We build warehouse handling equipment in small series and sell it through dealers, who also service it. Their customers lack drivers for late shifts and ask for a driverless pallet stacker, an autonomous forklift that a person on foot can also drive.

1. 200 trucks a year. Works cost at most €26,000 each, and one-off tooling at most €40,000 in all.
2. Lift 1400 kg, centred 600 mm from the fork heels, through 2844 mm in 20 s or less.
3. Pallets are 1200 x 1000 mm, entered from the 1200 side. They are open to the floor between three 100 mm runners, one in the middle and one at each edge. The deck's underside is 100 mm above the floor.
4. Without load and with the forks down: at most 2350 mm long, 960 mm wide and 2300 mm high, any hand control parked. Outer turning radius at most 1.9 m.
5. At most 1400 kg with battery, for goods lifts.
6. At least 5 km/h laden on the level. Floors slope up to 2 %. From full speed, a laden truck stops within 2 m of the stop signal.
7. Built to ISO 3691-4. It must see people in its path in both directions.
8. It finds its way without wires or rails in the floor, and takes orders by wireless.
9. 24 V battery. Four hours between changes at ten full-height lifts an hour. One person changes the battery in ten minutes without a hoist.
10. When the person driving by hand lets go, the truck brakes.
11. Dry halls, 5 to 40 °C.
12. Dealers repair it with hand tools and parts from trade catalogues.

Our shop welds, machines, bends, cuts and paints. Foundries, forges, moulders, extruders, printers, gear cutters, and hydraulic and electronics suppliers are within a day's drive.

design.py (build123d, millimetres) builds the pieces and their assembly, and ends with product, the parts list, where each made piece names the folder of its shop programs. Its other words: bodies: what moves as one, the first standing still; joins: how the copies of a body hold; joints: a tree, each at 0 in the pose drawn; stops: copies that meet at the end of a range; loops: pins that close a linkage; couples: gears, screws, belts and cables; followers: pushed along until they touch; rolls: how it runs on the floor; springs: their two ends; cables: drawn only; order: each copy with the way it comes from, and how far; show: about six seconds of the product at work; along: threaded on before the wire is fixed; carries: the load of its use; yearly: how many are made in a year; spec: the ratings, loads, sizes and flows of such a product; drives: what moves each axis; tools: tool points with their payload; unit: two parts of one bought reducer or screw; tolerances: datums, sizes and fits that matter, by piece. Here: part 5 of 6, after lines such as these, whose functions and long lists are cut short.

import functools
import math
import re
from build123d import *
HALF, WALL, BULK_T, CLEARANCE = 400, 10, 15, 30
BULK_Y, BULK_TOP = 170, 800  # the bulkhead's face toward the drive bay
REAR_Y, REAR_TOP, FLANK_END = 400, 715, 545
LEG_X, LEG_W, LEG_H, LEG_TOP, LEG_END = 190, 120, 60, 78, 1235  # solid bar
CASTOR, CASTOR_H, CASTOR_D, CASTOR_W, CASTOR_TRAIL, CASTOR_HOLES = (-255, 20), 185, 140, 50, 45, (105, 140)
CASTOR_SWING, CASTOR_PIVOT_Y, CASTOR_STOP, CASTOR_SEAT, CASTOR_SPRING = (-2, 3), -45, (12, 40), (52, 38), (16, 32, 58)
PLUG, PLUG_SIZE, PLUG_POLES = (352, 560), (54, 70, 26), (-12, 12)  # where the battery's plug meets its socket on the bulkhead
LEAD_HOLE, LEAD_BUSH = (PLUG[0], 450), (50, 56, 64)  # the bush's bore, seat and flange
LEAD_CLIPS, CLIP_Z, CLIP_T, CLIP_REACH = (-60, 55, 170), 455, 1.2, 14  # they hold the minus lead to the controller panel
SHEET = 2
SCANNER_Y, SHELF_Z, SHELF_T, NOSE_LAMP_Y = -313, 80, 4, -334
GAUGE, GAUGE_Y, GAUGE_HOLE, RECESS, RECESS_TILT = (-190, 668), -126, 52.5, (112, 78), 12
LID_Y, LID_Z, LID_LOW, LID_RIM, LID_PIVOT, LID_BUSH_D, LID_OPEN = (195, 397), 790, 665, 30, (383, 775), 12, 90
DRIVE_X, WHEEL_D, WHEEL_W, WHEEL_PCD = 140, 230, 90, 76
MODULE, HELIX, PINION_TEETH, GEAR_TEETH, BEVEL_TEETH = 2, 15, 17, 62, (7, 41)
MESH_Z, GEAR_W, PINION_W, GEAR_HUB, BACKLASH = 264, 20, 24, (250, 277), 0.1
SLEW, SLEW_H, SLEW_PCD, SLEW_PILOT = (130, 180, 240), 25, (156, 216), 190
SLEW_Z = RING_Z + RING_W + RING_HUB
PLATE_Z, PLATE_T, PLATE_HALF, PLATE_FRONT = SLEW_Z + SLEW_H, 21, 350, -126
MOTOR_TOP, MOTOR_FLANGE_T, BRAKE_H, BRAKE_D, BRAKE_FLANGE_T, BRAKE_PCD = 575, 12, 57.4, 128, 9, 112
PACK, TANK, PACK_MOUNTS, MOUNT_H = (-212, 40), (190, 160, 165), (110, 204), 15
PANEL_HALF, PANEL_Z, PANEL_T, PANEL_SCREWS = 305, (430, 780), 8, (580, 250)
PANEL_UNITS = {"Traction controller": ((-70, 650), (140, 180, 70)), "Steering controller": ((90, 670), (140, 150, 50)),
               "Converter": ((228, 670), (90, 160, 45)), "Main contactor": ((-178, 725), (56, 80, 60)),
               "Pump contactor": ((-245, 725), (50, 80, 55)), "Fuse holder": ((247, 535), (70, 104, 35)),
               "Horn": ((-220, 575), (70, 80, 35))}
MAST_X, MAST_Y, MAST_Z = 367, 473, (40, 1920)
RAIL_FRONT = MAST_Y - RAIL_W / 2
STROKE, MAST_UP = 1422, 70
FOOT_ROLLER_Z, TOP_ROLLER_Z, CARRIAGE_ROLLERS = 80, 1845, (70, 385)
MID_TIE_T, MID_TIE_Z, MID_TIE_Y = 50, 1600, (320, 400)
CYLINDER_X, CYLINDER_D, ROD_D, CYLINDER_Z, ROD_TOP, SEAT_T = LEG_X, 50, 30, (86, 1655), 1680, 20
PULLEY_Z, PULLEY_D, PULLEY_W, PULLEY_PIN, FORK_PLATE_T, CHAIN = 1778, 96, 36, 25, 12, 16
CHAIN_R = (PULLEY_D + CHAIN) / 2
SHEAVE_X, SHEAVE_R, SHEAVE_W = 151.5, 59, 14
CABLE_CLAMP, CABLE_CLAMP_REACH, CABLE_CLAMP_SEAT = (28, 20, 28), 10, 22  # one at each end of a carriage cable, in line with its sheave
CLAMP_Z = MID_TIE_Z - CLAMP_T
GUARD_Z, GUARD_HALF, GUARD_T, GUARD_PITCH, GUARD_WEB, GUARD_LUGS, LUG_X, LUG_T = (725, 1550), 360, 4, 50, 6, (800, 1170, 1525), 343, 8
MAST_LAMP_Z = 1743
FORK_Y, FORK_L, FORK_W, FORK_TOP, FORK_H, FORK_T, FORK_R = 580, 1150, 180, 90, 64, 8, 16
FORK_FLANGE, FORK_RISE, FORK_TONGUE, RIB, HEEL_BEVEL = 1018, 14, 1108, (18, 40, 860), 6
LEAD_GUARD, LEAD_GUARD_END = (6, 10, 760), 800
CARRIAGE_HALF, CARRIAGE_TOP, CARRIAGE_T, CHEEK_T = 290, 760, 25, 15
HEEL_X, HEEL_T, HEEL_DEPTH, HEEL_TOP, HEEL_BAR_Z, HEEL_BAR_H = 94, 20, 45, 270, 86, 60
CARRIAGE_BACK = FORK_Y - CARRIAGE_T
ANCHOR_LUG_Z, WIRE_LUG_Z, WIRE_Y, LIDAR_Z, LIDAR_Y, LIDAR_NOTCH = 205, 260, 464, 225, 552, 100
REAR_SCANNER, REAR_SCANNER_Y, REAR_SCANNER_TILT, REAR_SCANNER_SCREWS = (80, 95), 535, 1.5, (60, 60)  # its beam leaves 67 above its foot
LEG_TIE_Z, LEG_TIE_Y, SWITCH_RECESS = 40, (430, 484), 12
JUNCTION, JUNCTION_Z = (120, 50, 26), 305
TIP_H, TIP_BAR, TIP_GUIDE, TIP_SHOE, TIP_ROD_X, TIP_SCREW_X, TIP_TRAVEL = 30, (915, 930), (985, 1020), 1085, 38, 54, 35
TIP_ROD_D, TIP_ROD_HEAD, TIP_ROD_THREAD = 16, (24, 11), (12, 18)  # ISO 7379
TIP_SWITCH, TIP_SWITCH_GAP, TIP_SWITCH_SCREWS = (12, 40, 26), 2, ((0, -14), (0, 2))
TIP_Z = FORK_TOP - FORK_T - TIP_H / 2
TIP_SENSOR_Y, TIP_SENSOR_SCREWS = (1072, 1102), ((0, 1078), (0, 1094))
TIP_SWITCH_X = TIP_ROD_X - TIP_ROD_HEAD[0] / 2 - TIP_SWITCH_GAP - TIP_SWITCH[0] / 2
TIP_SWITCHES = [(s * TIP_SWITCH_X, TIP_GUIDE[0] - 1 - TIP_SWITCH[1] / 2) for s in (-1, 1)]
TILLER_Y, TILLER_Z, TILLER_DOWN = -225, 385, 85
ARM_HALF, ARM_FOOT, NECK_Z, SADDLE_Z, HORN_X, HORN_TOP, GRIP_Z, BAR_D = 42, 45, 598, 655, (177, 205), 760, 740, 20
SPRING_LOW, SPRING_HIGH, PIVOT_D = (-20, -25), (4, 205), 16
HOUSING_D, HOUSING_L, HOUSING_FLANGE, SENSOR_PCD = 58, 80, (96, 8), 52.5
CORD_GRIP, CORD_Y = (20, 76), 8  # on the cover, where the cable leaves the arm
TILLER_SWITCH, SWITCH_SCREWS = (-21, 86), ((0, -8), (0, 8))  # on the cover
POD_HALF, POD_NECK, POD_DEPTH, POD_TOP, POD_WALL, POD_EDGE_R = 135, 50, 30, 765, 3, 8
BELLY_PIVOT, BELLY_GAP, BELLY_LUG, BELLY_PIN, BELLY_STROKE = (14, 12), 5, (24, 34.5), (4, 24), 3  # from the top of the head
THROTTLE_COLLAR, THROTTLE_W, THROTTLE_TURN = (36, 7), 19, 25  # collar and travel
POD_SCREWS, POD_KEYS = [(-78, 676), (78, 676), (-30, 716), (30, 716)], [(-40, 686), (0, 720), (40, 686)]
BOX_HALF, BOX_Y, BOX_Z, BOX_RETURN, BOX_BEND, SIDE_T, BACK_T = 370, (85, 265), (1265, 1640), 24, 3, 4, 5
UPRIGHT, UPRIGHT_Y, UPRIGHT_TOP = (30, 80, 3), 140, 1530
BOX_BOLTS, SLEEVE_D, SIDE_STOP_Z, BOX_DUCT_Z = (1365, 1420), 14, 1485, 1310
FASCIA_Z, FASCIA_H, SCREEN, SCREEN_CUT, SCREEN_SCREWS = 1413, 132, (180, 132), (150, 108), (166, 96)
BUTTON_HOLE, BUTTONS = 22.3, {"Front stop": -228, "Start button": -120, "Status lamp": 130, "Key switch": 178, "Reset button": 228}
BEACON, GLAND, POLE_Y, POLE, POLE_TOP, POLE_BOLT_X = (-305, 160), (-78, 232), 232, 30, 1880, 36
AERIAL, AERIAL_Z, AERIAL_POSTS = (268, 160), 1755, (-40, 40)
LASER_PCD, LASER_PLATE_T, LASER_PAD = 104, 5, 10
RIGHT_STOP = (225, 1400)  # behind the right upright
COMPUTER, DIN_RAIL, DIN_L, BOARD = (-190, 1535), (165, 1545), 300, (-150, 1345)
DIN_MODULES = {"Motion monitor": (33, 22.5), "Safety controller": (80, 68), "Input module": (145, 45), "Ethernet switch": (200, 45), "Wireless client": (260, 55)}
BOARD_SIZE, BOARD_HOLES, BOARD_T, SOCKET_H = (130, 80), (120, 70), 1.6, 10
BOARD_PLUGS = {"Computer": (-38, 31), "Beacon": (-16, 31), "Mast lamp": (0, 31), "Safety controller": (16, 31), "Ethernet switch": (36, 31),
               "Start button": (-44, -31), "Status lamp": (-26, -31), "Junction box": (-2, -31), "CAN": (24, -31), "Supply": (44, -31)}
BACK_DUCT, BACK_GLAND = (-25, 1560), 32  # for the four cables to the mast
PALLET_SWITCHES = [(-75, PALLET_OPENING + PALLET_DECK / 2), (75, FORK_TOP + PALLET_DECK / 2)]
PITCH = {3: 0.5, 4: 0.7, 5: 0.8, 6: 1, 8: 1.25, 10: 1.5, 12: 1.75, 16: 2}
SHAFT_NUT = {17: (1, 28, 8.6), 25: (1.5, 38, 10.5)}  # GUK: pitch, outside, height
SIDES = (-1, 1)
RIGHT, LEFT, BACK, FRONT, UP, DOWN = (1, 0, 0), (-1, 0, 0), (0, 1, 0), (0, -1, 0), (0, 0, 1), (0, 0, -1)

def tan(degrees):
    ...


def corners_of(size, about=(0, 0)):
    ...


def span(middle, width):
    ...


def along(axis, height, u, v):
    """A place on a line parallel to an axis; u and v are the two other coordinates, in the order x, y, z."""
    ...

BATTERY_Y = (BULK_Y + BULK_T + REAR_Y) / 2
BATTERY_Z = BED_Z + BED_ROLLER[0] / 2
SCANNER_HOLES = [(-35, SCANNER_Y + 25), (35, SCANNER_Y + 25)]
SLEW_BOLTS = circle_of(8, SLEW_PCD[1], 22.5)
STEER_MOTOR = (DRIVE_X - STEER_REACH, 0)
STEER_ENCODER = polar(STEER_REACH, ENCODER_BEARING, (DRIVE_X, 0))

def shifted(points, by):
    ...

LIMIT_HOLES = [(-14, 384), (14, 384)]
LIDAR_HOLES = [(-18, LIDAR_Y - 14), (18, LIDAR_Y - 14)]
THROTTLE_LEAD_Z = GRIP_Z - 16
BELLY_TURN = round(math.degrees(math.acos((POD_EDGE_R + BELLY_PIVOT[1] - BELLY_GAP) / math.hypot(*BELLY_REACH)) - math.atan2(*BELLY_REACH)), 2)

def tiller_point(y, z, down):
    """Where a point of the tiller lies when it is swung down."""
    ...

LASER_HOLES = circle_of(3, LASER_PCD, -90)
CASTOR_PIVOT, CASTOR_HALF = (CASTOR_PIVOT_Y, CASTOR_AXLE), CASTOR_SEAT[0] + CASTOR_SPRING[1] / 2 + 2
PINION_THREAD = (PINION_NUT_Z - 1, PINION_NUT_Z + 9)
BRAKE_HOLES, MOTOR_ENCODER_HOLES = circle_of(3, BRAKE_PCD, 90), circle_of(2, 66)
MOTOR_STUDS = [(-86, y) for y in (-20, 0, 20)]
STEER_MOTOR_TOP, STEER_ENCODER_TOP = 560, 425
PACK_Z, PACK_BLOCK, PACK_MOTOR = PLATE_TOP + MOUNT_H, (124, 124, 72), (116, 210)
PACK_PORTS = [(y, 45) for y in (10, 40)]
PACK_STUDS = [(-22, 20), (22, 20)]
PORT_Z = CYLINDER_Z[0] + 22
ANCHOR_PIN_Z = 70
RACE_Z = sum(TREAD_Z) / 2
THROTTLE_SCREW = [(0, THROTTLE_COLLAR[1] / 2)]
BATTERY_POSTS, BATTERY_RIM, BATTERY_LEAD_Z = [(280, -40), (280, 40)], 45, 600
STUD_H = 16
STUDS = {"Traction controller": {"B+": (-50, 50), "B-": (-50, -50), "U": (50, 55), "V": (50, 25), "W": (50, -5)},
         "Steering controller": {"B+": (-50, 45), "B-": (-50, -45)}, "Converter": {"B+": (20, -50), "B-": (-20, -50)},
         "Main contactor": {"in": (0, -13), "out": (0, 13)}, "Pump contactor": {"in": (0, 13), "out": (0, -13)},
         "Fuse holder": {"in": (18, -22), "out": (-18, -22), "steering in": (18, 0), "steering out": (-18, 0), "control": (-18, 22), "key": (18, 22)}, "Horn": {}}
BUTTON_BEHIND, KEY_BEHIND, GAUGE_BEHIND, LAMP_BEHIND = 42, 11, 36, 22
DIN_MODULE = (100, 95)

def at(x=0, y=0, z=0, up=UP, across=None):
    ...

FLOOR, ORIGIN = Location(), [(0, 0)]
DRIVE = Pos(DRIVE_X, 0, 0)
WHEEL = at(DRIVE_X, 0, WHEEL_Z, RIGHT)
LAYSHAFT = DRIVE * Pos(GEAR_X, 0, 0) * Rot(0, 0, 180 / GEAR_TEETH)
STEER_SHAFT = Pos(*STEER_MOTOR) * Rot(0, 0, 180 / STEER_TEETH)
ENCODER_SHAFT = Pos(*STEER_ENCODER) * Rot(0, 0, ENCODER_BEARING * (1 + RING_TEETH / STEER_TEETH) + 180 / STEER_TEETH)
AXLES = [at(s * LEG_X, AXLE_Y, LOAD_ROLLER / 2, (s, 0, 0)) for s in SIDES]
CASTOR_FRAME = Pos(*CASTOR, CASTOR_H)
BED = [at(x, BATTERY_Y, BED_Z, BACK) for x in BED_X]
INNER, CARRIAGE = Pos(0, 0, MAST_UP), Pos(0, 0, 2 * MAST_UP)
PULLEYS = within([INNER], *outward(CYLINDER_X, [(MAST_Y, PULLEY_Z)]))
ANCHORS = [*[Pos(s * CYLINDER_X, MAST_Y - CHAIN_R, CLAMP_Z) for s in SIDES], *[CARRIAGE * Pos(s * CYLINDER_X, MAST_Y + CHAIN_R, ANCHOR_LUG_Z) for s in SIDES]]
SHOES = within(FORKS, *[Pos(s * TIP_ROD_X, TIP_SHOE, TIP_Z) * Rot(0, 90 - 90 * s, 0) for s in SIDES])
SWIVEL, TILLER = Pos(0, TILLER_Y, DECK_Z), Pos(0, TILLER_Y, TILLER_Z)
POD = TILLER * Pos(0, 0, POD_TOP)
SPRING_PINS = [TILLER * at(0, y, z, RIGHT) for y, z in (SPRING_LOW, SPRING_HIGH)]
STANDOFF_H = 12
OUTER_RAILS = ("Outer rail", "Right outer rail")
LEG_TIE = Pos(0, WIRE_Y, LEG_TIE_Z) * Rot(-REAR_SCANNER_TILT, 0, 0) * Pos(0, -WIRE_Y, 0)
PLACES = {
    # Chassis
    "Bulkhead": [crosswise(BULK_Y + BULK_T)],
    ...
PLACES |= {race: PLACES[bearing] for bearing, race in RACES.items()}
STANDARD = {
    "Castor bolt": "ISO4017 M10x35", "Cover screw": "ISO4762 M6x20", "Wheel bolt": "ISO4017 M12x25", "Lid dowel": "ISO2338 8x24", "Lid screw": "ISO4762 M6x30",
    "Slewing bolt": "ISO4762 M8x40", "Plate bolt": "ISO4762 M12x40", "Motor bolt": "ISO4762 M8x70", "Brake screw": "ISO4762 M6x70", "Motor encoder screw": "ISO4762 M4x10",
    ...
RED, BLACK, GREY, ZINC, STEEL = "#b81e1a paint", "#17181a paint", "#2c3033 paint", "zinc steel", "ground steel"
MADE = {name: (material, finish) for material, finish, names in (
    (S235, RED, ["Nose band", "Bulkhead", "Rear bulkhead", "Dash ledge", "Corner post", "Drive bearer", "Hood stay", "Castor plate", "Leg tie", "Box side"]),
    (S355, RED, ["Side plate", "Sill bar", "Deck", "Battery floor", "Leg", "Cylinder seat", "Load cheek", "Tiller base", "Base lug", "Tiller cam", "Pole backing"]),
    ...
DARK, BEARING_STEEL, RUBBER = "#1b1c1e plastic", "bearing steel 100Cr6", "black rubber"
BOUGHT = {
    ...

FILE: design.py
    "display 24 V 8 W, 6.5 inch touch screen": {"Screen": ("aluminium", "#9aa0a4 plastic", 700), "Screen glass": ("glass", "#f2f4f6 plastic", 45)},
    "emergency stop button 22 mm with yellow disc, twist release, 2 NC": {"Stop button": ("plastic", "#e8c020 plastic", 60), "Stop button head": ("plastic", "#c8201e plastic", 15)},
    "lit push button 22 mm, 24 V, green": {"Start button": ("plastic", "#2fae5a plastic", 45)},
    "pilot lamp 22 mm, 24 V, yellow": {"Status lamp": ("plastic", "#d8b850 plastic", 30)},
    "push button 22 mm, 24 V, 1 NO": {"Reset button": ("plastic", "#8d9296 plastic", 40)},
    "key selector switch 22 mm, 3 positions": {"Key switch": ("zinc", "chrome", 80)},
    "blanking plug 22 mm": {"Blanking plug": ("plastic", DARK, 6)},
    "cable gland M32 x 1.5, with an insert for four cables": {"Back gland": ("PA6", DARK, 24)},
    "panel nut M32 x 1.5": {"Back gland nut": ("plastic", DARK, 3)},
    "open grommet 4 x 8, for 2 mm sheet": {"Aerial grommet": ("rubber EPDM", RUBBER, 0.6)},
    "flanged rubber cable bush, bore 50, for a 56 mm hole in 15 mm plate": {"Lead bush": ("rubber EPDM", RUBBER, 15)},
    "nylon loop clamp for a 12 mm lead, 10 wide, M4": {"Lead clip": ("PA6", DARK, 1)},
    "split block clamp for a 7 mm cable, 28 x 20 x 28, M5": {"Cable clamp": ("PA6", DARK, 12)},
    "large washer ISO 7093 M6, 18 x 1.6": {"Hood washer": ("steel", "blackened steel", 3), "Guard washer": ("steel", "blackened steel", 3)},
    "cable gland M22 x 1.5, for 10 mm": {"Cable gland": ("PA6", DARK, 12)},
    "flat wireless aerial 2.4 and 5 GHz": {"Aerial": ("ASA", "#a9c4c4 plastic", 480)},
    "hexagon standoff M6 x 115, male and female": {"Aerial post": ("steel", BLACK, 125)},
    "twelve disc springs DIN 2093 A, 12.5 x 6.2 x 0.7, in series, 490 N": {"Levelling spring": ("spring steel", "blackened steel", 6)},
    "navigation laser scanner 24 V 36 W, 360 degrees, 70 m": {"Navigation laser": ("aluminium", "#c9ced2 paint", 2000), "Laser head": ("plastic", "#3a3e42 plastic", 400)},
    "fanless computer 24 V 45 W, CAN and Ethernet": {"Computer": ("aluminium", "aluminium", 1900)},
    "mounting rail EN 60715 35 x 7.5 x 300": {"DIN rail": ("steel", ZINC, 100)},
    "safety controller 24 V 8 W, PL e, with two safe outputs of 4 A and contactor feedback": {"Safety controller": ("plastic", "#e8c020 plastic", 420)},
    "safety input module 24 V 4 W": {"Input module": ("plastic", "#e8c020 plastic", 220)},
    "safe motion monitor 24 V 3 W, for three encoders": {"Motion monitor": ("plastic", "#e8c020 plastic", 140)},
    "Ethernet switch 24 V 5 W, 8 ports that pass on 24 V at 2 A": {"Ethernet switch": ("plastic", "grey plastic", 300)},
    "wireless client 24 V 6 W": {"Wireless client": ("plastic", "grey plastic", 380)},
}
PROPS = ("Pallet", "Cartons", "Load strap")


def threads(d, reach, points=ORIGIN, male=False, pitch=None, axis="z"):
    return [{"male": male, "d": d, "pitch": pitch or PITCH[d], **{end: list(along(axis, height, u, v).position) for end, height in zip(("from", "to"), reach)}} for u, v in points]


NECK = (0, -15)
THREADS = {
    "Slewing outer ring": threads(8, (SLEW_H, 0), SLEW_BOLTS),
    "Traction motor": threads(6, (MOTOR_TOP, MOTOR_TOP - 16), BRAKE_HOLES),
    "Brake": threads(4, (BRAKE_H, BRAKE_H - 10), MOTOR_ENCODER_HOLES),
    "Rubber mount": threads(8, (0, -16), male=True) + threads(8, (MOUNT_H, MOUNT_H - 10)),
    "Cylinder rod": threads(10, (ROD_TOP, ROD_TOP - 25)),
    "Chain anchor": threads(16, (48, -22), male=True),
    **{name: threads(d, (0, SHAFT_NUT[d][2]), pitch=SHAFT_NUT[d][0]) for name, d in (("Shaft nut", 25), ("Pinion nut", 17))},
    "Bevel pinion": threads(17, PINION_THREAD, male=True, pitch=SHAFT_NUT[17][0]),
    **{name: threads(12, (0, -10), male=True, pitch=1.5) for name in ("Oil plug", "Vent plug")},
    "Mast lamp": threads(6, (0, -7), male=True),
    "Screen": threads(4, (0, 8), corners_of(SCREEN_SCREWS)),
    "Navigation laser": threads(6, (0, 14), LASER_HOLES),
    "Aerial": threads(6, (0, 14), [(dx, 0) for dx in AERIAL_POSTS]),
    "Aerial post": threads(6, (0, 14)) + threads(6, (AERIAL_Z - BOX_Z[1], AERIAL_Z - BOX_Z[1] + 10), male=True),
    "Nose scanner": threads(5, (0, 10), shifted(SCANNER_HOLES, (0, -SCANNER_Y))),
    "Rear scanner": threads(5, (0, 10), corners_of(REAR_SCANNER_SCREWS)),
    "Pallet laser": threads(4, (0, 10), shifted(LIDAR_HOLES, (0, -LIDAR_Y))),
    "Photosensor": threads(3, (0, 8), TIP_SENSOR_SCREWS),
    "Pallet switch": threads(18, (0, 42), male=True, pitch=1),
    "Tip switch": threads(3, (0, 8), TIP_SWITCH_SCREWS),
    **{name: threads(22, NECK, male=True, pitch=1.5) for name in ("Stop button", "Start button", "Status lamp", "Reset button", "Key switch", "Nose lamp", "Beacon", "Blanking plug")},
    **{name: threads(d, (0, -12), male=True, pitch=1.5) for name, d in (("Cable gland", 22), ("Back gland", BACK_GLAND))},
    "Gauge": threads(52, NECK, male=True, pitch=1.5),
    "Head key": threads(12, (0, 3 - KEY_BEHIND), male=True, pitch=0.75),
    **{name: threads(d, (0, 5), pitch=pitch) for name, d, pitch in (("Button nut", 22, 1.5), ("Nose lamp nut", 22, 1.5), ("Gauge nut", 52, 1.5), ("Head key nut", 12, 0.75),
                                                                    ("Back gland nut", BACK_GLAND, 1.5), ("Pallet switch nut", 18, 1))},
    "Motor encoder hub": threads(3, (9, 5), [(0, 34)], axis="x"),
    "Tiller sensor hub": threads(3, (16.5, 12.5), [(0, 28)], axis="x"),
    "Throttle hub": threads(4, (-THROTTLE_COLLAR[0] / 2, -BAR_D / 2), THROTTLE_SCREW, axis="x"),
    "Cord grip": threads(4, (0, 9)),
    "Tiller switch": threads(4, (0, 9), SWITCH_SCREWS),
    "Carriage plate": threads(18, (0, CARRIAGE_T), PALLET_SWITCHES, pitch=1),
    "Tip rod": threads(TIP_ROD_THREAD[0], (4, TIP_ROD_THREAD[1]), male=True),
    "Tip shoe": threads(TIP_ROD_THREAD[0], (0, TIP_ROD_THREAD[1] + 3), axis="y"),
}

PIECES = {name: {"folder": name.lower().replace(" ", "_"), "material": material, "finish": finish} for name, (material, finish) in MADE.items()}
PIECES |= {name: {"bought": sold, "material": material, "finish": finish, "grams": grams} for sold, unit in BOUGHT.items() for name, (material, finish, grams) in unit.items()}
PIECES |= {name: {"bought": sold} for name, sold in STANDARD.items()}
PIECES |= {name: PIECES[name] | {"threads": listed} for name, listed in THREADS.items()}
PIECES |= {name: PIECES[name] | {"flexible": True} for name in PIECES if name.endswith("circlip")}
PIECES |= {name: PIECES[name] | {"prop": True} for name in PROPS}

# ---------------------------------------------------------------- bodies, joins and joints

def copies(*names):
    """A piece's name stands for all its copies."""
    return [copy for name in names for copy in ([f"{name}-{k + 1}" for k in range(len(PLACES[name]))] if name in PLACES else [name])]


def share(k, parts, *names):
    """The k-th of so many equal shares of each piece's copies."""
    return [copy for name in names for n, copy in enumerate(copies(name)) if n * parts // len(PLACES[name]) == k]


def numbered(numbers, *names):
    return [f"{name}-{number}" for name in names for number in numbers]


def joined(how, host, *guests):
    """The copies of each guest are shared out among those of the host, or the other way round."""
    pairs = []
    for guest in guests:
        few, many = sorted((copies(host), copies(guest)), key=len)
        pairs += [[copy, few[n * len(few) // len(many)], how] for n, copy in enumerate(many)]
    return pairs


HANDS = list(enumerate(("left", "right")))
STUB_PIECES = ("Roller stub", "Thrust pad", "Pad shim", "Guide roller race", "Roller circlip")
STUB_BODIES = {"frame": (1, 2), "inner mast": (3, 4), "carriage": (5, 6, 7, 8)}
STUB_HOSTS = copies(*OUTER_RAILS, "Inner rail") + sorted(2 * copies("Carriage cheek"))
ON_TIE = (9, 10)
OUTER_RIBS, INNER_RIBS = numbered((1, 4), "Fork rib"), numbered((2, 3), "Fork rib")
BODIES = {
    "frame": copies("Bulkhead"),
    "gearbox": copies("Gearbox housing", "Gearbox lid", "Gearbox cover", "Outer wheel bearing", "Inner wheel bearing", "Shaft seal", "Cover ring", "Cover screw", "Oil plug", "Pinion bearing",
                      "Pinion shim", "Lid dowel", "Lid screw", "Vent plug", "Steering ring", "Slewing inner ring", "Traction motor", "Motor bolt", "Brake", "Brake screw", "Motor encoder", "Motor encoder screw"),
    "wheel": copies("Wheel shaft", "Wheel centre", "Tyre", "Crown wheel", "Outer wheel cone", "Inner wheel cone", "Crown shim", "Shaft nut", "Wheel bolt"),
    "layshaft": copies("Bevel pinion", "Gear spacer", "Pinion cone", "Helical gear", "Gear key", "Pinion nut"),
    "rotor": copies("Traction rotor", "Motor pinion", "Pinion key", "Pinion circlip", "Brake disc", "Brake key", "Motor encoder hub", "Hub screw-1"),
    "steering shaft": copies("Steering shaft", "Steering pinion", "Steering circlip", "Steering key"),
    "encoder shaft": copies("Encoder shaft", "Encoder pinion", "Encoder pin"),
    "castor fork": copies("Castor fork", "Castor spring"), "castor arm": copies("Castor arm"), "castor wheel": copies("Castor wheel"),
    **{f"{hand} load roller": share(k, 2, "Load roller", "Load roller tread", "Roller bearing") for k, hand in HANDS},
    "inner mast": copies("Inner rail", "Rail track", "Mast head", "Foot tie", "Pulley plate", "Rod seat", "Cylinder rod", "Rod screw", "Pulley pin", "Pulley circlip")
    + numbered(STUB_BODIES["inner mast"], *STUB_PIECES),
    **{f"{hand} pulley": share(k, 2, "Chain pulley", "Pulley bush") for k, hand in HANDS},
    **{f"{hand} sheave": share(k, 2, "Cable sheave") for k, hand in HANDS},
    "carriage": copies("Carriage plate", "Carriage cheek", "Heel rib", "Heel bar", "Anchor lug", "Wire lug", "Lidar shelf", "Pallet laser", "Lidar screw", "Pallet switch", "Pallet switch nut", "Junction box", "Junction screw",
                       "Fork", "Fork rib", "Lead guard", "Tip plate", "Tip guide", "Tip bar", "Tip screw", "Tip spring", "Tip switch", "Tip switch screw", "Photosensor", "Photosensor screw", *PROPS)
    + numbered(STUB_BODIES["carriage"], *STUB_PIECES) + share(1, 2, "Chain anchor", "Anchor nut", "Anchor lock nut", "Cable clamp", "Cable clamp screw"),
    **{f"guide roller {k + 1}": share(k, 8, "Guide roller") for k in range(8)},
    **{f"tip shoe {k + 1}": share(k, 4, "Tip shoe", "Tip rod") for k in range(4)},
    "tiller base": copies("Tiller base", "Tiller spindle", "Spindle bearing race", "Spindle circlip", "Tiller sensor hub", "Hub screw-2", "Swivel pin", "Base lug", "Pivot bush", "Spring pin-1",
                          "Lower sleeve", "Tiller cam"),
    "tiller": copies("Tiller", "Tiller pin", "Tiller circlip", "Spring pin-2", "Pin screw", "Tiller cover", "Tiller cover screw", "Grip bar", "Grip", "Bar screw", "Throttle hub", "Throttle screw",
                     "Front shell", "Back shell", "Shell screw", "Belly switch", "Head key", "Head key nut", "Upper sleeve", "Cord grip", "Cord grip screw",
                     "Tiller switch", "Tiller switch screw"),
    **{f"{hand} throttle": share(k, 2, "Throttle") for k, hand in HANDS},
    "belly cap": copies("Belly cap", "Belly pin"), "belly plunger": copies("Belly plunger"),
    "gas spring rod": copies("Gas spring rod"), "gas spring tube": copies("Gas spring tube"),
    "battery lid": copies("Battery lid"),
    **{f"battery roller {k + 1}": [copy] for k, copy in enumerate(copies("Battery roller"))},
}

JOINS = [
    # Chassis
    *joined("weld", "Bulkhead", "Leg", "Battery floor", "Side plate", "Castor plate", "Deck", "Drive bearer"),
    *joined("weld", "Battery floor", "Leg", "Side plate", "Rear bulkhead"),
    *joined("weld", "Side plate", "Rear bulkhead", "Nose band", "Deck", "Corner post", "Dash ledge"),
    *joined("weld", "Sill bar", "Side plate", "Bulkhead", "Battery floor", "Rear bulkhead"),
    *joined("weld", "Deck", "Nose band", "Corner post", "Drive bearer", "Hood stay"),
    *joined("weld", "Castor plate", "Side plate-1", "Nose band"),
    *joined("weld", "Leg", "Rear bulkhead", "Leg tie", "Cylinder seat", "Load cheek"),
    *joined("weld", "Rear bulkhead", "Cylinder seat"),
    *joined("press", "Corner post", "Post plug"),
    *joined("press", "Bulkhead", "Lead bush"),
    *joined("rests", "Battery floor", "Battery roller spindle"),
    *joined("press", "Battery socket", "Battery plug"),
    *joined("press", "Load roller", "Roller bearing"),
    *joined("press", "Load axle", "Axle pin"),
    *joined("weld", "Skirt band", "Skirt top", "Skirt shelf"),
    *joined("weld", "Skirt shelf", "Skirt baffle"),
    # Drive unit
    *joined("press", "Gearbox housing", "Outer wheel bearing", "Inner wheel bearing", "Shaft seal", "Pinion bearing-1", "Lid dowel"),
    *joined("press", "Gearbox lid", "Pinion bearing-2"),
    *joined("press", "Wheel shaft", "Outer wheel cone", "Inner wheel cone"),
    *joined("press", "Bevel pinion", "Pinion cone"),
    *joined("press", "Drive plate", "Steering stop"),
    *joined("press", "Encoder shaft", "Encoder pin"),
    # Mast and carriage
    *[join for k, rail in enumerate(OUTER_RAILS) for join in joined("weld", rail, "Top tie", "Middle tie", *share(k, 2, "Mast block"))],
    *[[copy, "Right outer rail-1" if place.position.X > 0 else "Outer rail-1", "weld"] for copy, place in zip(copies("Guard lug"), PLACES["Guard lug"])],
    *joined("weld", "Inner rail", "Rail track", "Mast head", "Foot tie"),
    *joined("weld", "Pulley plate", "Mast head", "Rod seat"),
    *[[stub, host, "weld"] for stub, host in zip(copies("Roller stub"), STUB_HOSTS)],
    *joined("press", "Roller stub", "Guide roller race"),
    *[[pad, host, "press"] for pad, host in zip(copies("Thrust pad"), copies("Roller stub", "Middle tie", "Middle tie"))],
    *joined("press", "Chain pulley", "Pulley bush"),
    *joined("weld", "Carriage plate", "Carriage cheek", "Heel rib", "Heel bar", "Anchor lug", "Wire lug", "Lidar shelf", "Fork", "Fork rib"),
    *joined("weld", "Fork", "Fork rib"),
    *[[guard, rib, "weld"] for guard, rib in zip(copies("Lead guard"), INNER_RIBS)],
    *joined("weld", "Heel bar", "Heel rib", "Carriage cheek"),
    *joined("rests", "Pallet", "Fork", "Cartons"),
    *joined("tie", "Cartons", "Load strap"),
    # Tiller
    *joined("weld", "Tiller base", "Tiller spindle", "Base lug"),
    *joined("weld", "Base lug-1", "Tiller cam"),
    *joined("press", "Tiller base", "Swivel pin"),
    *joined("press", "Tiller housing", "Spindle bearing"),
    *joined("press", "Base lug", "Pivot bush", "Spring pin-1"),
    *joined("press", "Tiller spindle", "Spindle bearing race"),
    *joined("press", "Grip bar", "Grip"),
    *joined("press", "Belly cap", "Belly pin"),
    # Uprights and control box
    *joined("weld", "Upright", "Upright sleeve", "Upright foot"),
    *joined("press", "Upright", "Upright plug"),
    *joined("weld", "Box shell", "Box side", "Pole backing"),
    *joined("press", "Box shell", "Clinch nut"),
    *joined("press", "Box back", "Standoff"),
    *joined("snap", "DIN rail", *DIN_MODULES),
    *joined("weld", "Laser pole", "Pole foot", "Laser plate"),
]


def joint(name, kind, on, moves, place, axis=None, **more):
    """At a place's origin, about or along its z unless an axis is given."""
    return {"name": name, "type": kind, "on": on, "moves": moves, "at": list(place.position), "axis": list(axis or place.z_axis.direction), **more}


def turning(body, on, place, axis=None):
    return joint(body, "hinge", on, body, place, axis)


SPRING_AXIS = PLACES["Gas spring rod"][0]
SPRING_STROKE = math.dist(SPRING_LOW, SPRING_HIGH) - math.dist(SPRING_LOW, tiller_point(*SPRING_HIGH, TILLER_DOWN))
JOINTS = [
    joint("steer", "hinge", "frame", "gearbox", DRIVE * Pos(0, 0, SLEW_Z), range=[-90, 90]),
    turning("wheel", "gearbox", WHEEL),
    joint("lift", "slide", "frame", "inner mast", Pos(0, MAST_Y, ROD_TOP), range=[-MAST_UP, STROKE - MAST_UP]),
    joint("forks", "slide", "inner mast", "carriage", CARRIAGE * Pos(0, MAST_Y, CARRIAGE_ROLLERS[1]), range=[-MAST_UP, STROKE - MAST_UP]),
    turning("layshaft", "gearbox", LAYSHAFT * Pos(0, 0, MESH_Z)),
    turning("rotor", "gearbox", DRIVE * Pos(0, 0, MOTOR_TOP)),
    turning("steering shaft", "frame", STEER_SHAFT * Pos(0, 0, PLATE_Z)),
    turning("encoder shaft", "frame", ENCODER_SHAFT * Pos(0, 0, PLATE_Z)),
    turning("castor fork", "frame", Pos(*CASTOR, CASTOR_H - 20)),
    joint("castor arm", "hinge", "castor fork", "castor arm", CASTOR_FRAME * Pos(0, *CASTOR_PIVOT), RIGHT, range=list(CASTOR_SWING)),  # it drops to its stop over a dip, or with the truck jacked up
    turning("castor wheel", "castor arm", PLACES["Castor wheel"][0]),
    *[turning(f"{hand} load roller", "frame", AXLES[k], RIGHT) for k, hand in HANDS],
    *[turning(f"{hand} pulley", "inner mast", PULLEYS[k], RIGHT) for k, hand in HANDS],
    *[turning(f"{hand} sheave", "inner mast", PLACES["Cable sheave"][k], RIGHT) for k, hand in HANDS],
    *[turning(f"guide roller {n}", body, PLACES["Guide roller"][n - 1] * Pos(0, 0, RACE_Z), RIGHT) for body, numbers in STUB_BODIES.items() for n in numbers],
    *[joint(f"tip shoe {k + 1}", "slide", "carriage", f"tip shoe {k + 1}", place, FRONT, range=[0, TIP_TRAVEL]) for k, place in enumerate(SHOES)],
    joint("swivel", "hinge", "frame", "tiller base", SWIVEL, range=[-90, 90], holds_by="hand"),
    joint("tiller", "hinge", "tiller base", "tiller", TILLER, RIGHT, range=[0, TILLER_DOWN], holds_by="hand"),  # let go, it is stood up by the gas spring
    *[joint(f"{hand} throttle", "hinge", "tiller", f"{hand} throttle", PLACES["Throttle"][k] * Pos(0, 0, THROTTLE_W / 2), RIGHT, range=[-THROTTLE_TURN, THROTTLE_TURN], holds_by="hand")
      for k, hand in HANDS],
    joint("belly cap", "hinge", "tiller", "belly cap", POD * Pos(0, *BELLY_PIVOT), RIGHT, range=[0, BELLY_TURN], holds_by="hand"),  # the switch's spring returns it
    joint("belly plunger", "slide", "tiller", "belly plunger", POD, DOWN, range=[0, BELLY_STROKE]),
    turning("gas spring rod", "tiller base", SPRING_PINS[0]),
    joint("gas spring", "slide", "gas spring rod", "gas spring tube", SPRING_AXIS, range=[-math.ceil(SPRING_STROKE), 0]),
    joint("battery lid", "hinge", "frame", "battery lid", at(0, *LID_PIVOT, LEFT), range=[0, LID_OPEN], holds_by=["Lid spring-1", "Battery lid-1"]),
    *[turning(f"battery roller {k + 1}", "frame", place) for k, place in enumerate(BED)],
]

# ---------------------------------------------------------------- chains, hoses and cables

FRAMES = {"inner mast": INNER, "carriage": CARRIAGE, "tiller": TILLER, "tiller base": TILLER}


def run(body, d, corners, radius=None):
    """Points and directions along straight lengths between corners, which are rounded."""
    corners = [(FRAMES.get(body, FLOOR) * Pos(*corner)).position for corner in corners]
    legs = [(b - a).normalized() for a, b in zip(corners, corners[1:])]
    stations = [(corners[0], legs[0])]
    for corner, before, after in zip(corners[1:], legs, legs[1:]):
        lead = (radius or 3.3 * d) * tan(before.get_angle(after) / 2)
        stations += [(corner - before * lead, before), (corner + after * lead, after)]
    stations.append((corners[-1], legs[-1]))
    return [[body, [round(c, 2) for c in point], [round(c, 4) for c in way]] for k, (point, way) in enumerate(stations) if not k or (point - stations[k - 1][0]).length > 0.5]

def cable(d, *corners, finish=RUBBER):
    """One that stays on the frame."""
    return {"d": d, "finish": finish, "through": run("frame", d, corners)}


def flexing(d, *runs, finish=RUBBER):
    """One that hangs free from body to body; each run is a body, its corners and perhaps their radius."""
    return {"d": d, "finish": finish, "through": [station for body, *rest in runs for station in run(body, d, *rest)]}


def stud(unit, name, inset=6):
    (x, z), (_, _, deep) = PANEL_UNITS[unit]
    return x + STUDS[unit][name][0], BULK_Y - PANEL_T - deep - STUD_H + inset, z + STUDS[unit][name][1]


def over_pulley(x, radius):
    front, back, top = MAST_Y - radius, MAST_Y + radius, PULLEY_Z + radius
    return "inner mast", [(x, front, PULLEY_Z - 10), (x, front, top), (x, back, top), (x, back, PULLEY_Z - 10)], radius


def to_board(name, y=225):
    """The last two corners of a lead that is plugged into the interface board."""
    x, z = shifted([BOARD_PLUGS[name]], BOARD)[0]
    return (x, y, z), (x, BOX_Y[1] + BACK_T - STANDOFF_H - BOARD_T - SOCKET_H, z)


def to_module(name, z, dx=0, y=215):
    """The last two corners of a lead that comes to a module on the rail from above or below."""
    x = DIN_MODULES[name][0] + dx
    return (x, y, z), (x, y, DIN_RAIL[1] + math.copysign(DIN_MODULE[0] / 2, z - DIN_RAIL[1]))


def up_upright(side, y, z, behind=0):
    """From a height in the drive bay, inside an upright, into the box; a second row lies so far behind the first."""
    x, duct = side * (HALF - 18 + behind), BOX_DUCT_Z + behind
    return (x, y, z), (x, y, duct), (side * 320, y, duct)


def from_button(name, y=150, dx=0):
    return (BUTTONS[name] + dx, BOX_Y[0] - SHEET + BUTTON_BEHIND, FASCIA_Z), (BUTTONS[name] + dx, y, FASCIA_Z)


def through_back(dx, dz):
    return (BACK_DUCT[0] + dx, 305, BACK_DUCT[1] + dz), (BACK_DUCT[0] + dx, 225, BACK_DUCT[1] + dz)


PLUS, HOSE_Z, CONTROLLER_LOW = "red rubber", 58, 576
PUMP_STUDS = [(PACK[0] + x, PACK[1] + y, PACK_Z + PACK_BLOCK[2] + PACK_MOTOR[1] + 9) for x, y in PACK_STUDS]
PUMP_PORTS = [(PACK[0] + PACK_BLOCK[0] / 2 + 16, PACK[1] + y, PACK_Z + z) for y, z in PACK_PORTS]
POSTS = [(x, BATTERY_Y + y, BATTERY_Z + BATTERY_LEAD_Z) for x, y in BATTERY_POSTS]
(PLUS_X, MINUS_X), PLUG_Y = [PLUG[0] + dx for dx in PLUG_POLES], BULK_Y + BULK_T + PLUG_SIZE[2] / 2
(SOCKET_END, PLUG_END), LEAD_Z = span(PLUG[1], 2 * PLUG_SIZE[1]), LEAD_HOLE[1] - 5
CLIP_Y = BULK_Y - PANEL_T - CLIP_T - 6
RISER_Y = PLATE_FRONT - 5  # the leads from nose and tiller climb between the drive plate and the hood
FUSE_Y, BRAKE_TOP = stud("Fuse holder", "in")[1], MOTOR_TOP + BRAKE_H

LIFT_LINES = [
    *[flexing(CHAIN, ("frame", [(x, MAST_Y - CHAIN_R, CLAMP_Z + ANCHOR_PIN_Z + dz) for dz in (9, 30)]), over_pulley(x, CHAIN_R),
              ("carriage", [(x, MAST_Y + CHAIN_R, ANCHOR_LUG_Z + ANCHOR_PIN_Z + dz) for dz in (30, 9)]), finish="blackened steel") for x in (-CYLINDER_X, CYLINDER_X)],
    # Hoses DN8, 210 bar
    *[cable(15, port, *down, (s * 70, REAR_Y + BULK_T, HOSE_Z), (s * 70, MAST_Y, PORT_Z), (s * (CYLINDER_X - 42), MAST_Y, PORT_Z))
      for s, port, down in ((-1, PUMP_PORTS[1], ((-80, *PUMP_PORTS[1][1:]), (-80, PUMP_PORTS[1][1], HOSE_Z))),
                            (1, PUMP_PORTS[0], ((-112, *PUMP_PORTS[0][1:]), (-50, 78, PUMP_PORTS[0][2]), (-50, 78, HOSE_Z), (-50, 165, HOSE_Z), (70, 300, HOSE_Z))))],
    flexing(1, ("frame", [tuple((LEG_TIE * Pos(0, WIRE_Y, WALL + z)).position) for z in (90, 95)]), ("carriage", [(0, WIRE_Y, WIRE_LUG_Z + z) for z in (-5, 3)]), finish="steel"),
]

POWER_LINES = [
    cable(12, POSTS[0], (PLUS_X, *POSTS[0][1:]), (PLUS_X, PLUG_Y, 660), (PLUS_X, PLUG_Y, PLUG_END), finish=PLUS),
    cable(12, POSTS[1], (MINUS_X, *POSTS[1][1:]), (MINUS_X, PLUG_Y, 668), (MINUS_X, PLUG_Y, PLUG_END)),
    cable(12, (PLUS_X, PLUG_Y, SOCKET_END), (PLUS_X, PLUG_Y, LEAD_Z), (PLUS_X, FUSE_Y, LEAD_Z), stud("Fuse holder", "in"), finish=PLUS),
    cable(12, (MINUS_X, PLUG_Y, SOCKET_END), (MINUS_X, PLUG_Y, LEAD_Z - 6), (MINUS_X, 95, LEAD_Z - 6), (295, 95, LEAD_Z - 6), (235, CLIP_Y, CLIP_Z), (-120, CLIP_Y, CLIP_Z),
          (-120, 82, 540), stud("Traction controller", "B-")),
    cable(12, stud("Fuse holder", "out"), (200, FUSE_Y, 513), (150, 153, 510), (-162, 153, 510), (-162, 153, 610), (-162, 92, 680), stud("Main contactor", "in"), finish=PLUS),
    cable(10, stud("Main contactor", "out"), stud("Pump contactor", "in"), finish=PLUS),
    cable(10, stud("Main contactor", "out"), (-152, 82, 722), stud("Traction controller", "B+"), finish=PLUS),
    cable(10, stud("Pump contactor", "out"), PUMP_STUDS[0], finish=PLUS),
    cable(10, PUMP_STUDS[1], (-125, *PUMP_STUDS[1][1:]), stud("Traction controller", "B-")),
    cable(6, stud("Main contactor", "out"), (-178, 92, 770), (292, 100, 770), (292, FUSE_Y, 535), stud("Fuse holder", "steering in"), finish=PLUS),
    cable(6, stud("Fuse holder", "steering out"), (172, FUSE_Y, 535), (172, FUSE_Y, 640), (172, 102, 715), stud("Steering controller", "B+"), finish=PLUS),
    cable(6, stud("Traction controller", "B-"), (10, 82, 600), stud("Steering controller", "B-")),
    cable(4, stud("Fuse holder", "control"), (235, 107, 590), stud("Converter", "B+"), finish=PLUS),
    cable(4, stud("Steering controller", "B-"), stud("Converter", "B-")),
    *[flexing(8, ("frame", [stud("Traction controller", phase, 0), (-20, 0.6 * y, stud("Traction controller", phase)[2]), (60, 0.6 * y, 775), (DRIVE_X, 0.6 * y, 775), (DRIVE_X, 0.6 * y, 740)]),
              ("gearbox", [(DRIVE_X + x, y, MOTOR_TOP + z) for z in (50, 6)]), finish="orange rubber") for phase, (x, y) in zip("WVU", MOTOR_STUDS)],
    cable(8, (STEER_MOTOR[0], 39, 520), (STEER_MOTOR[0], 140, 520), (60, 140, 520), (60, 140, 611)),
]

BAY_LINES = [
    *[flexing(5, ("frame", [(x, y, 724), (x, y, 755), (154 + dx, y, 755), (154 + dx, dy, 755), (154 + dx, dy, 730)]), ("gearbox", [(DRIVE_X + u, v, z + 8), (DRIVE_X + u, v, z)]))
      for x, y, dx, dy, (u, v, z) in ((-40, 134, 8, 0, (44, 0, BRAKE_TOP)), (-30, 126, 0, 12, (14, 14, BRAKE_TOP + 30)))],  # brake, motor encoder
    cable(6, (*STEER_ENCODER, STEER_ENCODER_TOP), (*STEER_ENCODER, 470), (130, 140, 470), (130, 140, 611)),
    cable(5, (PACK[0], -55, PACK_Z + 64), (PACK[0], -55, 490), (-100, -55, 490), (-100, 120, 510), (-100, 120, CONTROLLER_LOW)),  # lowering valve
    cable(4, (-245, 135, 701), (-245, 135, 670), (-138, 135, 670)),  # pump contactor's coil
    cable(4, (-187, 140, 585), (-138, 140, 585)),  # horn
    cable(5, (-2, 135, 660), (22, 135, 660)),  # CAN and key line
    cable(4, (-2, 135, 690), (22, 135, 690)),  # torque-off line
    cable(3, (158, 135, 700), (185, 135, 700)),  # key line
    cable(5, (GAUGE[0], GAUGE_Y + GAUGE_BEHIND, GAUGE[1]), (GAUGE[0], -50, GAUGE[1]), (-80, -50, 640), (-80, 94, 640)),
    cable(5, (0, WIRE_Y - 22, 71), (0, 300, 71), (-40, 140, 71), (-40, 140, CONTROLLER_LOW)),  # wire encoder
    cable(4, (-9.5, NOSE_LAMP_Y, 248), (-78, NOSE_LAMP_Y, 244), (-78, NOSE_LAMP_Y, 207), (-78, -215, 207), (-118, RISER_Y, 207), (-118, RISER_Y, 525), (-85, 110, 525), (-85, 110, CONTROLLER_LOW)),
    cable(5, (0, TILLER_Y + HOUSING_D / 2, 166), (0, -170, 166), (-96, RISER_Y, 166), (-96, RISER_Y, 465), (-72, -20, 465), (-72, 110, 495), (90, 128, 495), (90, 128, 611)),  # tiller sensor
]

HEAD_TERMINAL = (0, POD_DEPTH - KEY_BEHIND, POD_KEYS[1][1])
TILLER_LINES = [
    flexing(6, ("tiller", [HEAD_TERMINAL, (0, 0, 680), (0, 0, 620), *[(CORD_GRIP[0], y, z) for y, z in ((-8, 560), (-14, 170), (CORD_Y, 90), (CORD_Y, 70))]]),
            ("tiller base", [(18, 16, 0), (18, 16, -14), (0, 0, -48), (0, 0, -100)]),
            ("frame", [(0, TILLER_Y, 150), (0, TILLER_Y, 115), (-107, RISER_Y, 115), (-107, RISER_Y, 545), (-62, 100, 545), (-62, 110, CONTROLLER_LOW)])),
    *[flexing(2.5, ("tiller", [(x, HEAD_TERMINAL[1], z), (x, -6, z), (x / 8, -6, HEAD_TERMINAL[2]), (x / 16, *HEAD_TERMINAL[1:])])) for x, z in POD_KEYS[::2]],
    *[flexing(2.5, ("tiller", [(s * (POD_NECK + 4), 0, THROTTLE_LEAD_Z), (s * 10, 0, THROTTLE_LEAD_Z), (s * 2, *HEAD_TERMINAL[1:])])) for s in SIDES],
    flexing(2.5, ("tiller", [(0, -10, POD_TOP - 9), (0, -20, POD_TOP - 14), (0, -20, 712), HEAD_TERMINAL])),  # belly switch
    flexing(2.5, ("tiller", [*[(TILLER_SWITCH[0], y, z) for y, z in ((CORD_Y, TILLER_SWITCH[1] + 14), (CORD_Y, 115), (-14, 170), (-8, 560))], (-4.4, 0, 620), (-4.4, 0, 680), HEAD_TERMINAL])),
]

BOX_LINES = [
    cable(7, (271, 152, 670), *up_upright(1, 152, 670), *to_board("Supply", 220)),
    cable(6, (130, 145, 729), (130, 145, 752), *up_upright(1, 127, 752), *to_board("CAN", 205)),
    # The key line, out and back
    cable(3, stud("Fuse holder", "key"), (280, FUSE_Y, 580), (310, 146.5, 580), *up_upright(1, 146.5, 580), *from_button("Key switch", 150, 5)[::-1], finish=PLUS),
    cable(3, (271, 143, 700), *up_upright(1, 143, 700), *from_button("Key switch", 145, -5)[::-1], finish=PLUS),
    # The second channels of motor, steering and wire encoder
    flexing(5, ("gearbox", [(DRIVE_X + 14, -14, BRAKE_TOP + z) for z in (30, 38)]),
            ("frame", [(156, -12, 730), (156, -12, 760), (230, -12, 760), (230, 138.5, 760), *up_upright(1, 138.5, 760), *to_module("Motion monitor", BOX_DUCT_Z, 6)])),
    cable(5, (STEER_ENCODER[0] + 29, STEER_ENCODER[1], 410), (305, STEER_ENCODER[1], 410), (HALF - 18, 85, 410), (HALF - 18, 85, 560), *up_upright(1, 133, 660),
          *to_module("Motion monitor", BOX_DUCT_Z, 0, 208)),
    cable(4, (10, WIRE_Y - 22, 71), (10, 300, 71), (-20, 130, 71), (-20, 130, 435), (-335, 130, 435), *up_upright(-1, 137.5, 620), (-20, 150, 1295), *to_module("Motion monitor", 1295, -6)),
    cable(5, (-100, 143, 724), (-100, 143, 760), *up_upright(-1, 143, 760), (60, 157, 1330), *to_module("Safety controller", 1440, -14)),  # torque-off line and the coils' supply
    cable(5, (-180, 125, 749), (-180, 125, 768), *up_upright(-1, 149, 768), (50, 165, 1330), *to_module("Safety controller", 1440, -22)),  # main contactor's coil and mirror contact
    cable(7, (-48, -295, 198), (-89, -295, 198), (-89, -215, 198), (-132, RISER_Y, 198), (-132, RISER_Y, 420), (-300, -100, 420), (-335, 0, 420), *up_upright(-1, 131, 640),
          (70, 150, 1330), *to_module("Safety controller", 1440, -6)),  # nose scanner
    # The rear scanner's two leads: supply with safe outputs, and Ethernet
    *[cable(5, (s * REAR_SCANNER[0] / 2, REAR_SCANNER_Y - 10, 80), (s * 62, REAR_SCANNER_Y - 10, 80), (s * 48, 440, 72), (s * 48, 380, 72), (x, 290, 72), (x - 20, y, 72), (x - 20, y, z), (-335, y, z),
            *[(18 - HALF, up - 17, height) for height in (620, 900)], *up_upright(-1, up, 1000, 7), *end)
      for s, x, y, z, up, end in ((-1, -40, 118, 418, 135, ((-300, 135, 1295), (76, 135, 1310), *to_module("Safety controller", 1440, 2))),
                                  (1, 14, 108, 426, 142, ((-300, 142, 1285), (180, 142, 1285), *to_module("Ethernet switch", 1380, 18, 240))))],
    cable(5, (BUTTON_BEHIND - HALF, UPRIGHT_Y, SIDE_STOP_Z), (-320, UPRIGHT_Y, SIDE_STOP_Z), (-280, 185, 1465), *to_module("Input module", 1465, -14, 205)),
    cable(5, (BOX_HALF - BUTTON_BEHIND, *RIGHT_STOP), (290, *RIGHT_STOP), *to_module("Input module", 1425, 19, 230)),
    cable(5, *from_button("Front stop", 165), *to_module("Input module", 1450, -6, 220)),
    cable(5, *from_button("Key switch", 170), *to_module("Input module", 1440, 4, 205)),
    cable(5, *from_button("Reset button", 170), *to_module("Input module", 1440, 14, 220)),
    cable(4, *from_button("Start button"), *to_board("Start button")),
    cable(4, *from_button("Status lamp"), (100, 150, 1350), *to_board("Status lamp", 190)),
    cable(7, (-40, BOX_Y[0] - SHEET + 38, 1440), (-40, 155, 1440), (-120, 235, 1440), (-120, 235, 1480)),  # screen
    cable(6, (-188, 240, 1480), (-188, 240, 1440), (-188, 215, 1420), *to_board("Computer", 215)),
    cable(6, *to_module("Safety controller", 1415, 14, 235)[::-1], *to_board("Safety controller", 220)),
    cable(6, *to_module("Ethernet switch", 1400, -10, 235)[::-1], *to_board("Ethernet switch", 224)),
    cable(5, *to_module("Input module", 1283, -19, 229)[::-1], (-110, 205, 1283), *to_board("Junction box", 205)),
    cable(4, (*BEACON, BOX_Z[1] - LAMP_BEHIND), (*BEACON, 1430), *to_board("Beacon", 195)),
    cable(6, (-120, 225, 1590), (-120, 225, 1615), (-90, 190, 1615), (120, 190, 1615), *to_module("Ethernet switch", 1615, -12, 205)),  # computer
    cable(5, *to_module("Safety controller", 1614, 20, 225)[::-1], *to_module("Ethernet switch", 1614, 0, 225)),
    cable(5, *to_module("Ethernet switch", 1460, 10)[::-1], *to_module("Wireless client", 1460)),
    cable(5, *to_module("Safety controller", 1478, 24, 245)[::-1], *to_module("Input module", 1478, 0, 245)),
    cable(4, *to_module("Wireless client", 1612, AERIAL[0] - DIN_MODULES["Wireless client"][0], 205)[::-1], (*AERIAL, 1612), (*AERIAL, AERIAL_Z)),
    # The navigation laser's lead arches from its gland to the pole.
    cable(8, *to_module("Ethernet switch", 1622, 10, 245)[::-1], (30, 245, 1615), (-20, GLAND[1], 1598), (*GLAND, 1598), (*GLAND, 1675), (-98, POLE_Y, 1725), (-68, POLE_Y, 1772),
          (-14, POLE_Y + 30, 1762), (0, POLE_Y + 34, 1820), (0, POLE_Y + 34, POLE_TOP + LASER_PLATE_T + LASER_PAD)),
]

JUNCTION_Y, JUNCTION_LOW = CARRIAGE_BACK - JUNCTION[2] / 2, JUNCTION_Z - JUNCTION[1] / 2
CABLE_CLAMP_Y = CARRIAGE_BACK - CABLE_CLAMP[2] / 2
SWITCH_END, SENSOR_END = FORK_Y + TIP_SWITCHES[0][1] - TIP_SWITCH[1] / 2, FORK_Y + TIP_SENSOR_Y[0]
MAST_LINES = [
    # Each carriage cable is clamped on the middle tie and on the carriage plate, with 10 of slack for the chain's stretch.
    *[flexing(7, ("frame", [*end[::-1], *through_back(5 * s, 4)[::-1], (x, 330, MID_TIE_Z - 30), (x, MAST_Y - SHEAVE_R, MID_TIE_Z - 30), (x, MAST_Y - SHEAVE_R, 1660)]), over_pulley(x, SHEAVE_R),
              ("carriage", [(x, CABLE_CLAMP_Y, JUNCTION_Z + CABLE_CLAMP[1] / 2), (x, CABLE_CLAMP_Y, JUNCTION_Z - 48), (s * JUNCTION[0] / 2, JUNCTION_Y + 7, JUNCTION_Z)]))
      for s, x, end in ((-1, -SHEAVE_X, ((-30, 180, 1480), (20, 170, 1435), *to_module("Input module", 1405, -4, 210))),
                        (1, SHEAVE_X, ((0, 190, 1470), *to_module("Ethernet switch", 1425, 0, 200))))],
    cable(4, (0, LIMIT_HOLES[0][1] - 12, MID_TIE_Z - 20), (0, 335, MID_TIE_Z - 20), *through_back(4, -6), (10, 235, 1455), *to_module("Input module", 1455, 12, 240)),
    cable(4, (33 - LUG_X, RAIL_FRONT - LUG_T - 6, MAST_LAMP_Z), (-280, RAIL_FRONT - LUG_T - 6, MAST_LAMP_Z), (-280, 310, 1700), (-280, 310, 1554), *through_back(-4, -6), (-50, 215, 1440),
          *to_board("Mast lamp", 205)),
    flexing(4, ("carriage", [(-20, JUNCTION_Y - 6, JUNCTION_LOW), (-20, JUNCTION_Y - 6, 266), (-15, 505, 245), (-15, 505, LIDAR_Z - 20), (-15, LIDAR_Y - 25, LIDAR_Z - 20)])),
    *[flexing(4, ("carriage", [(x / 2, JUNCTION_Y - 6, JUNCTION_LOW), (x / 2, JUNCTION_Y - 6, 266), (x, 500, 235), (x, 500, z), (x, FORK_Y - SWITCH_RECESS - 50, z)])) for x, z in PALLET_SWITCHES],
    # Three leads run along each fork, on top of its inner rib and behind the guard.
    *[flexing(4, ("carriage", [(s * JUNCTION[0] / 2, y, JUNCTION_LOW + 10), (s * x, y, JUNCTION_LOW + 10), (s * x, y - HEEL_DEPTH, 170), (s * x, y - HEEL_DEPTH, z), (s * x, FORK_Y + 5, z),
                               *[(s * (x - LEAD_GUARD[0]), FORK_Y + reach, z) for reach in (30, LEAD_GUARD_END + 15)],
                               (s * (LEG_X + dx), FORK_Y + RIB[2], z), (s * (LEG_X + dx), FORK_Y + TIP_BAR[0] - 15, TIP_Z), (s * (LEG_X + dx), end, TIP_Z)]))
      for s in SIDES for x, y, z, dx, end in ((117.5, 535, 69, -TIP_SWITCH_X, SWITCH_END), (122.5, 535, 69, TIP_SWITCH_X, SWITCH_END), (120, 540, 74, 0, SENSOR_END))],
]
CABLES = LIFT_LINES + POWER_LINES + BAY_LINES + TILLER_LINES + BOX_LINES + MAST_LINES

# ---------------------------------------------------------------- order of assembly

def put(*names, way=None, travel=60, **more):
    return {"put": copies(*names), **({"from": list(way), "travel": travel} if way else {}), **more}


def axially(*names, travel=60, sign=1):
    """Each copy comes along its own z; those that come the same way share a step."""
    ways = {}
    for copy in copies(*names):
        name, number = copy.rsplit("-", 1)
        ways.setdefault(tuple(round(sign * c, 4) + 0 for c in PLACES[name][int(number) - 1].z_axis.direction), []).append(copy)
    return [put(*same, way=way, travel=travel) for way, same in ways.items()]


def group(name, *steps):
    return {"group": name, "steps": list(steps)}


def keyed(key, shaft):
    """A key is laid into its seat from the side."""
    return put(key, way=shaft.x_axis.direction, travel=20)


def load_roller(k, hand):
    out = Vector(SIDES[k], 0, 0)
    first, second = (share(2 * k + n, 4, "Roller bearing", "Roller bearing race") for n in (0, 1))
    return [group(f"{hand} load roller", put(*share(k, 2, "Load roller", "Load roller tread")), put(*first, way=-out), put(f"Roller spacer-{k + 1}", way=out, travel=100), put(*second, way=out)),
            put(*share(k, 2, "Roller shim"), way=UP), put(f"@{hand} load roller", way=UP, travel=100), put(f"Load axle-{k + 1}", way=out, travel=130), put(f"Axle pin-{k + 1}", way=UP)]


def guide_rollers(body):
    return [step for names in (("Roller stub",), ("Guide roller", "Guide roller race"), ("Roller circlip",), ("Pad shim",), ("Thrust pad",))
            for step in axially(*numbered(STUB_BODIES[body], *names), travel=40)]


def fork_tip(k, hand):
    """The tip's guide carries both shoes; it is screwed under the fork between the tip plate and the fork's top."""
    return [group(f"{hand} shoes", put(*share(k, 2, "Tip guide")), put(*share(k, 2, "Tip rod"), way=FRONT, travel=130),
                  put(*share(k, 2, "Tip spring"), way=BACK, travel=100), put(*share(k, 2, "Tip shoe"), way=BACK)),
            group(f"{hand} tip", put(*share(k, 2, "Tip plate")), put(*share(k, 2, "Photosensor", "Tip switch"), way=UP), put(*share(k, 2, "Photosensor screw", "Tip switch screw"), way=DOWN),
                  put(f"@{hand} shoes", way=UP), put(*share(k, 2, "Tip bar"), way=UP))]


CHASSIS_ORDER = [
    put("Bulkhead"), put("Leg", way=BACK), put("Battery floor", way=UP, travel=800), put("Rear bulkhead", way=UP),
    put("Sill bar-1", way=LEFT), put("Sill bar-2", way=RIGHT), put("Side plate-1", way=LEFT), put("Side plate-2", way=RIGHT),
    put("Nose band", way=FRONT), put("Castor plate", way=UP, travel=700), put("Deck", way=UP, travel=600), put("Corner post", way=UP, travel=600),
    put("Drive bearer", way=UP, travel=600), put("Hood stay", way=UP, travel=600), put("Dash ledge", way=UP), put("Leg tie", way=UP), put("Cylinder seat", way=UP),
    put("Load cheek", way=BACK), put("Post plug", way=UP),
    *[step for k, hand in HANDS for step in load_roller(k, hand)],
    *[put(shim, way=DOWN, travel=200) for shim in reversed(copies("Castor shim"))],
    put("Castor top", "Castor fork", "Castor arm", "Castor spring", "Castor wheel", way=DOWN, travel=200), *axially("Castor bolt"),
    *[put(*share(k, len(BED), "Battery roller", "Battery roller spindle"), way=UP) for k in range(len(BED))],
]

DRIVE_ORDER = [
    # The pinion's taper roller bearings come apart: the cones are pressed on the shaft and the cups into housing and lid, so no pressing force passes the rollers.
    group("layshaft", put("Bevel pinion"), put("Pinion cone-1", way=UP, travel=120), put("Gear spacer", way=UP, travel=100), keyed("Gear key", LAYSHAFT),
          put("Helical gear", way=UP), put("Pinion cone-2", way=UP), put("Pinion nut", way=UP)),
    group("gearbox lid", put("Gearbox lid"), put("Pinion shim-2", way=DOWN), put("Pinion bearing-2", way=DOWN)),
    group("gearbox cover", put("Gearbox cover"), put("Cover ring", way=LEFT), *axially("Oil plug")),
    group("drive plate", put("Drive plate"), put("Steering stop", way=UP, travel=100)),
    group("traction motor", put("Traction motor", "Traction rotor"), keyed("Pinion key", DRIVE), put("Motor pinion", way=DOWN), put("Pinion circlip", way=DOWN), keyed("Brake key", DRIVE),
          put("Brake", "Brake disc", way=UP, travel=90), *axially("Brake screw"), put("Motor encoder", "Motor encoder hub", way=UP),
          *axially("Motor encoder screw", "Hub screw-1")),
    group("steering motor", put("Steering motor", "Steering shaft"), keyed("Steering key", STEER_SHAFT), put("Steering pinion", way=DOWN), put("Steering circlip", way=DOWN)),
    group("steering encoder", put("Steering encoder", "Encoder shaft"), put("Encoder pinion", way=DOWN), *axially("Encoder pin")),
    group("drive unit", put("Gearbox housing"), put("Outer wheel bearing", "Outer wheel cone", way=LEFT), put("Shaft seal", way=LEFT), put("Wheel shaft", way=LEFT, travel=160),
          put("Inner wheel bearing", "Inner wheel cone", way=RIGHT, travel=90), put("Crown shim", way=RIGHT), put("Crown wheel", way=RIGHT),
          put("Shaft nut", way=RIGHT), put("@gearbox cover", way=RIGHT), *axially("Cover screw"), put("Pinion shim-1", way=UP, travel=140), put("Pinion bearing-1", way=UP, travel=140),
          put("@layshaft", way=UP, travel=140), put("Lid dowel", way=UP),
          put("@gearbox lid", way=UP), *axially("Lid screw", "Vent plug"), put("Wheel centre", "Tyre", way=LEFT, travel=100), *axially("Wheel bolt"), put("Steering ring", way=UP),
          put("Slewing inner ring", "Slewing outer ring", way=UP), put("@drive plate", way=UP, travel=100), *axially("Slewing bolt"),
          put("@traction motor", way=UP, travel=140, lead=round(math.pi * MODULE * PINION_TEETH / math.sin(math.radians(HELIX)), 1), at=[DRIVE_X, 0, MESH_Z]),
          *axially("Motor bolt", travel=300), put("@steering motor", way=UP, travel=100), *axially("Steering motor screw"), put("@steering encoder", way=UP, travel=100),
          *axially("Steering encoder screw"), put("Rubber mount", way=UP), put("Power pack", way=UP, travel=220), *axially("Pack screw")),
    put("@drive unit", way=UP, travel=850), *axially("Plate bolt"),
    group("controller panel", put("Controller panel"), put(*PANEL_UNITS, "Lead clip", way=FRONT), *axially("Unit screw", "Clip screw")),
    put("@controller panel", way=UP, travel=350), *axially("Panel screw"), put("Battery socket", "Lead bush", way=BACK), *axially("Plug screw"),
]

MAST_ORDER = [
    group("inner mast", put("Inner rail-1"), put("Mast head", way=UP), put("Inner rail-2", way=BACK, travel=150), put("Foot tie", way=FRONT), put("Pulley plate", way=DOWN),
          put("Rod seat", way=DOWN), put("Rail track-1", way=LEFT), put("Rail track-2", way=RIGHT), *guide_rollers("inner mast")),
    *[group(f"{hand} cylinder", put(*share(k, 2, "Cylinder barrel", "Cylinder rod")), *[put(*share(k, 2, name), way=UP, travel=160) for name in ("Cylinder washer", "Cylinder clamp")])
      for k, hand in HANDS],
    *[group(f"{hand} pulley", put(*share(k, 2, "Chain pulley")), *axially(*share(k, 2, "Pulley bush"))) for k, hand in HANDS],
    *[step for k, hand in HANDS for step in fork_tip(k, hand)],
    *[group(f"anchor {k + 1}", put(f"Chain anchor-{k + 1}"), put(f"Anchor lock nut-{k + 1}", way=DOWN)) for k in range(len(ANCHORS))],
    *[group(f"{hand} inner rib", put(INNER_RIBS[k]), put(f"Lead guard-{k + 1}", way=UP)) for k, hand in HANDS],
    group("carriage", put("Carriage plate"), put("Carriage cheek", "Heel rib", way=FRONT), put("Heel bar", way=FRONT), put("Anchor lug", "Wire lug", "Lidar shelf", way=FRONT),
          put("Fork", way=BACK), put(*OUTER_RIBS, way=DOWN), put("@left inner rib", "@right inner rib", way=DOWN), *guide_rollers("carriage"),
          put("Pallet laser", way=DOWN, travel=80), *axially("Lidar screw"), *axially("Pallet switch"), *axially("Pallet switch nut"), put("Junction box", way=FRONT), *axially("Junction screw"),
          *[step for name in ("Cable clamp", "Cable clamp screw") for step in axially(*share(1, 2, name))],
          put("@left tip", "@right tip", way=DOWN), *axially("Tip screw"), put("@anchor 3", "@anchor 4", way=UP), put(*share(1, 2, "Anchor nut"), path=[[0, 0, -25], [0, -80, 0]])),
    group("mast", put("Outer rail-1"), put("Middle tie", way=FRONT), put("Right outer rail", way=BACK, travel=150), put("Top tie", way=FRONT, travel=200), *axially("Mast block", "Guard lug"),
          *guide_rollers("frame"), *axially(*numbered(ON_TIE, "Pad shim")), *axially(*numbered(ON_TIE, "Thrust pad")),
          put("@inner mast", way=DOWN, travel=1900), *[step for name in ("Cable clamp", "Cable clamp screw") for step in axially(*share(0, 2, name))],
          put("@left cylinder", "@right cylinder", way=BACK, travel=250), put("Clamp bolt", path=[[0, 0, 75], [0, -100, 0]]), *axially("Rod screw", travel=220),
          put("@left pulley", "@right pulley", way=BACK, travel=130), put("Cable sheave", way=BACK, travel=130),
          *[put(f"Pulley pin-{k + 1}", path=[[-100 * SIDES[k], 0, 0], [0, 100, 0]]) for k, _ in HANDS],
          *[put(f"Pulley circlip-{k + 1}", path=[[12 * SIDES[k], 0, 0], [0, 100, 0]]) for k, _ in HANDS],
          put("@anchor 1", "@anchor 2", path=[[0, 0, 110], [0, -150, 0]]), put(*share(0, 2, "Anchor nut"), way=DOWN), put("@carriage", way=DOWN, travel=900),
          put("Limit switch", way=DOWN), *axially("Limit screw"), put("Mast guard", way=FRONT), put("Guard pane", way=FRONT), *axially("Guard washer"), *axially("Guard screw"),
          put("Mast lamp", "Mast lamp lens", way=FRONT)),
    put("Rear scanner", way=UP), *axially("Rear scanner screw"),
    put("Wire encoder", way=UP), *axially("Wire encoder screw"), put("@mast", way=UP, travel=800), put("Mast shim", way=BACK, travel=130), *axially("Mast bolt"),
]
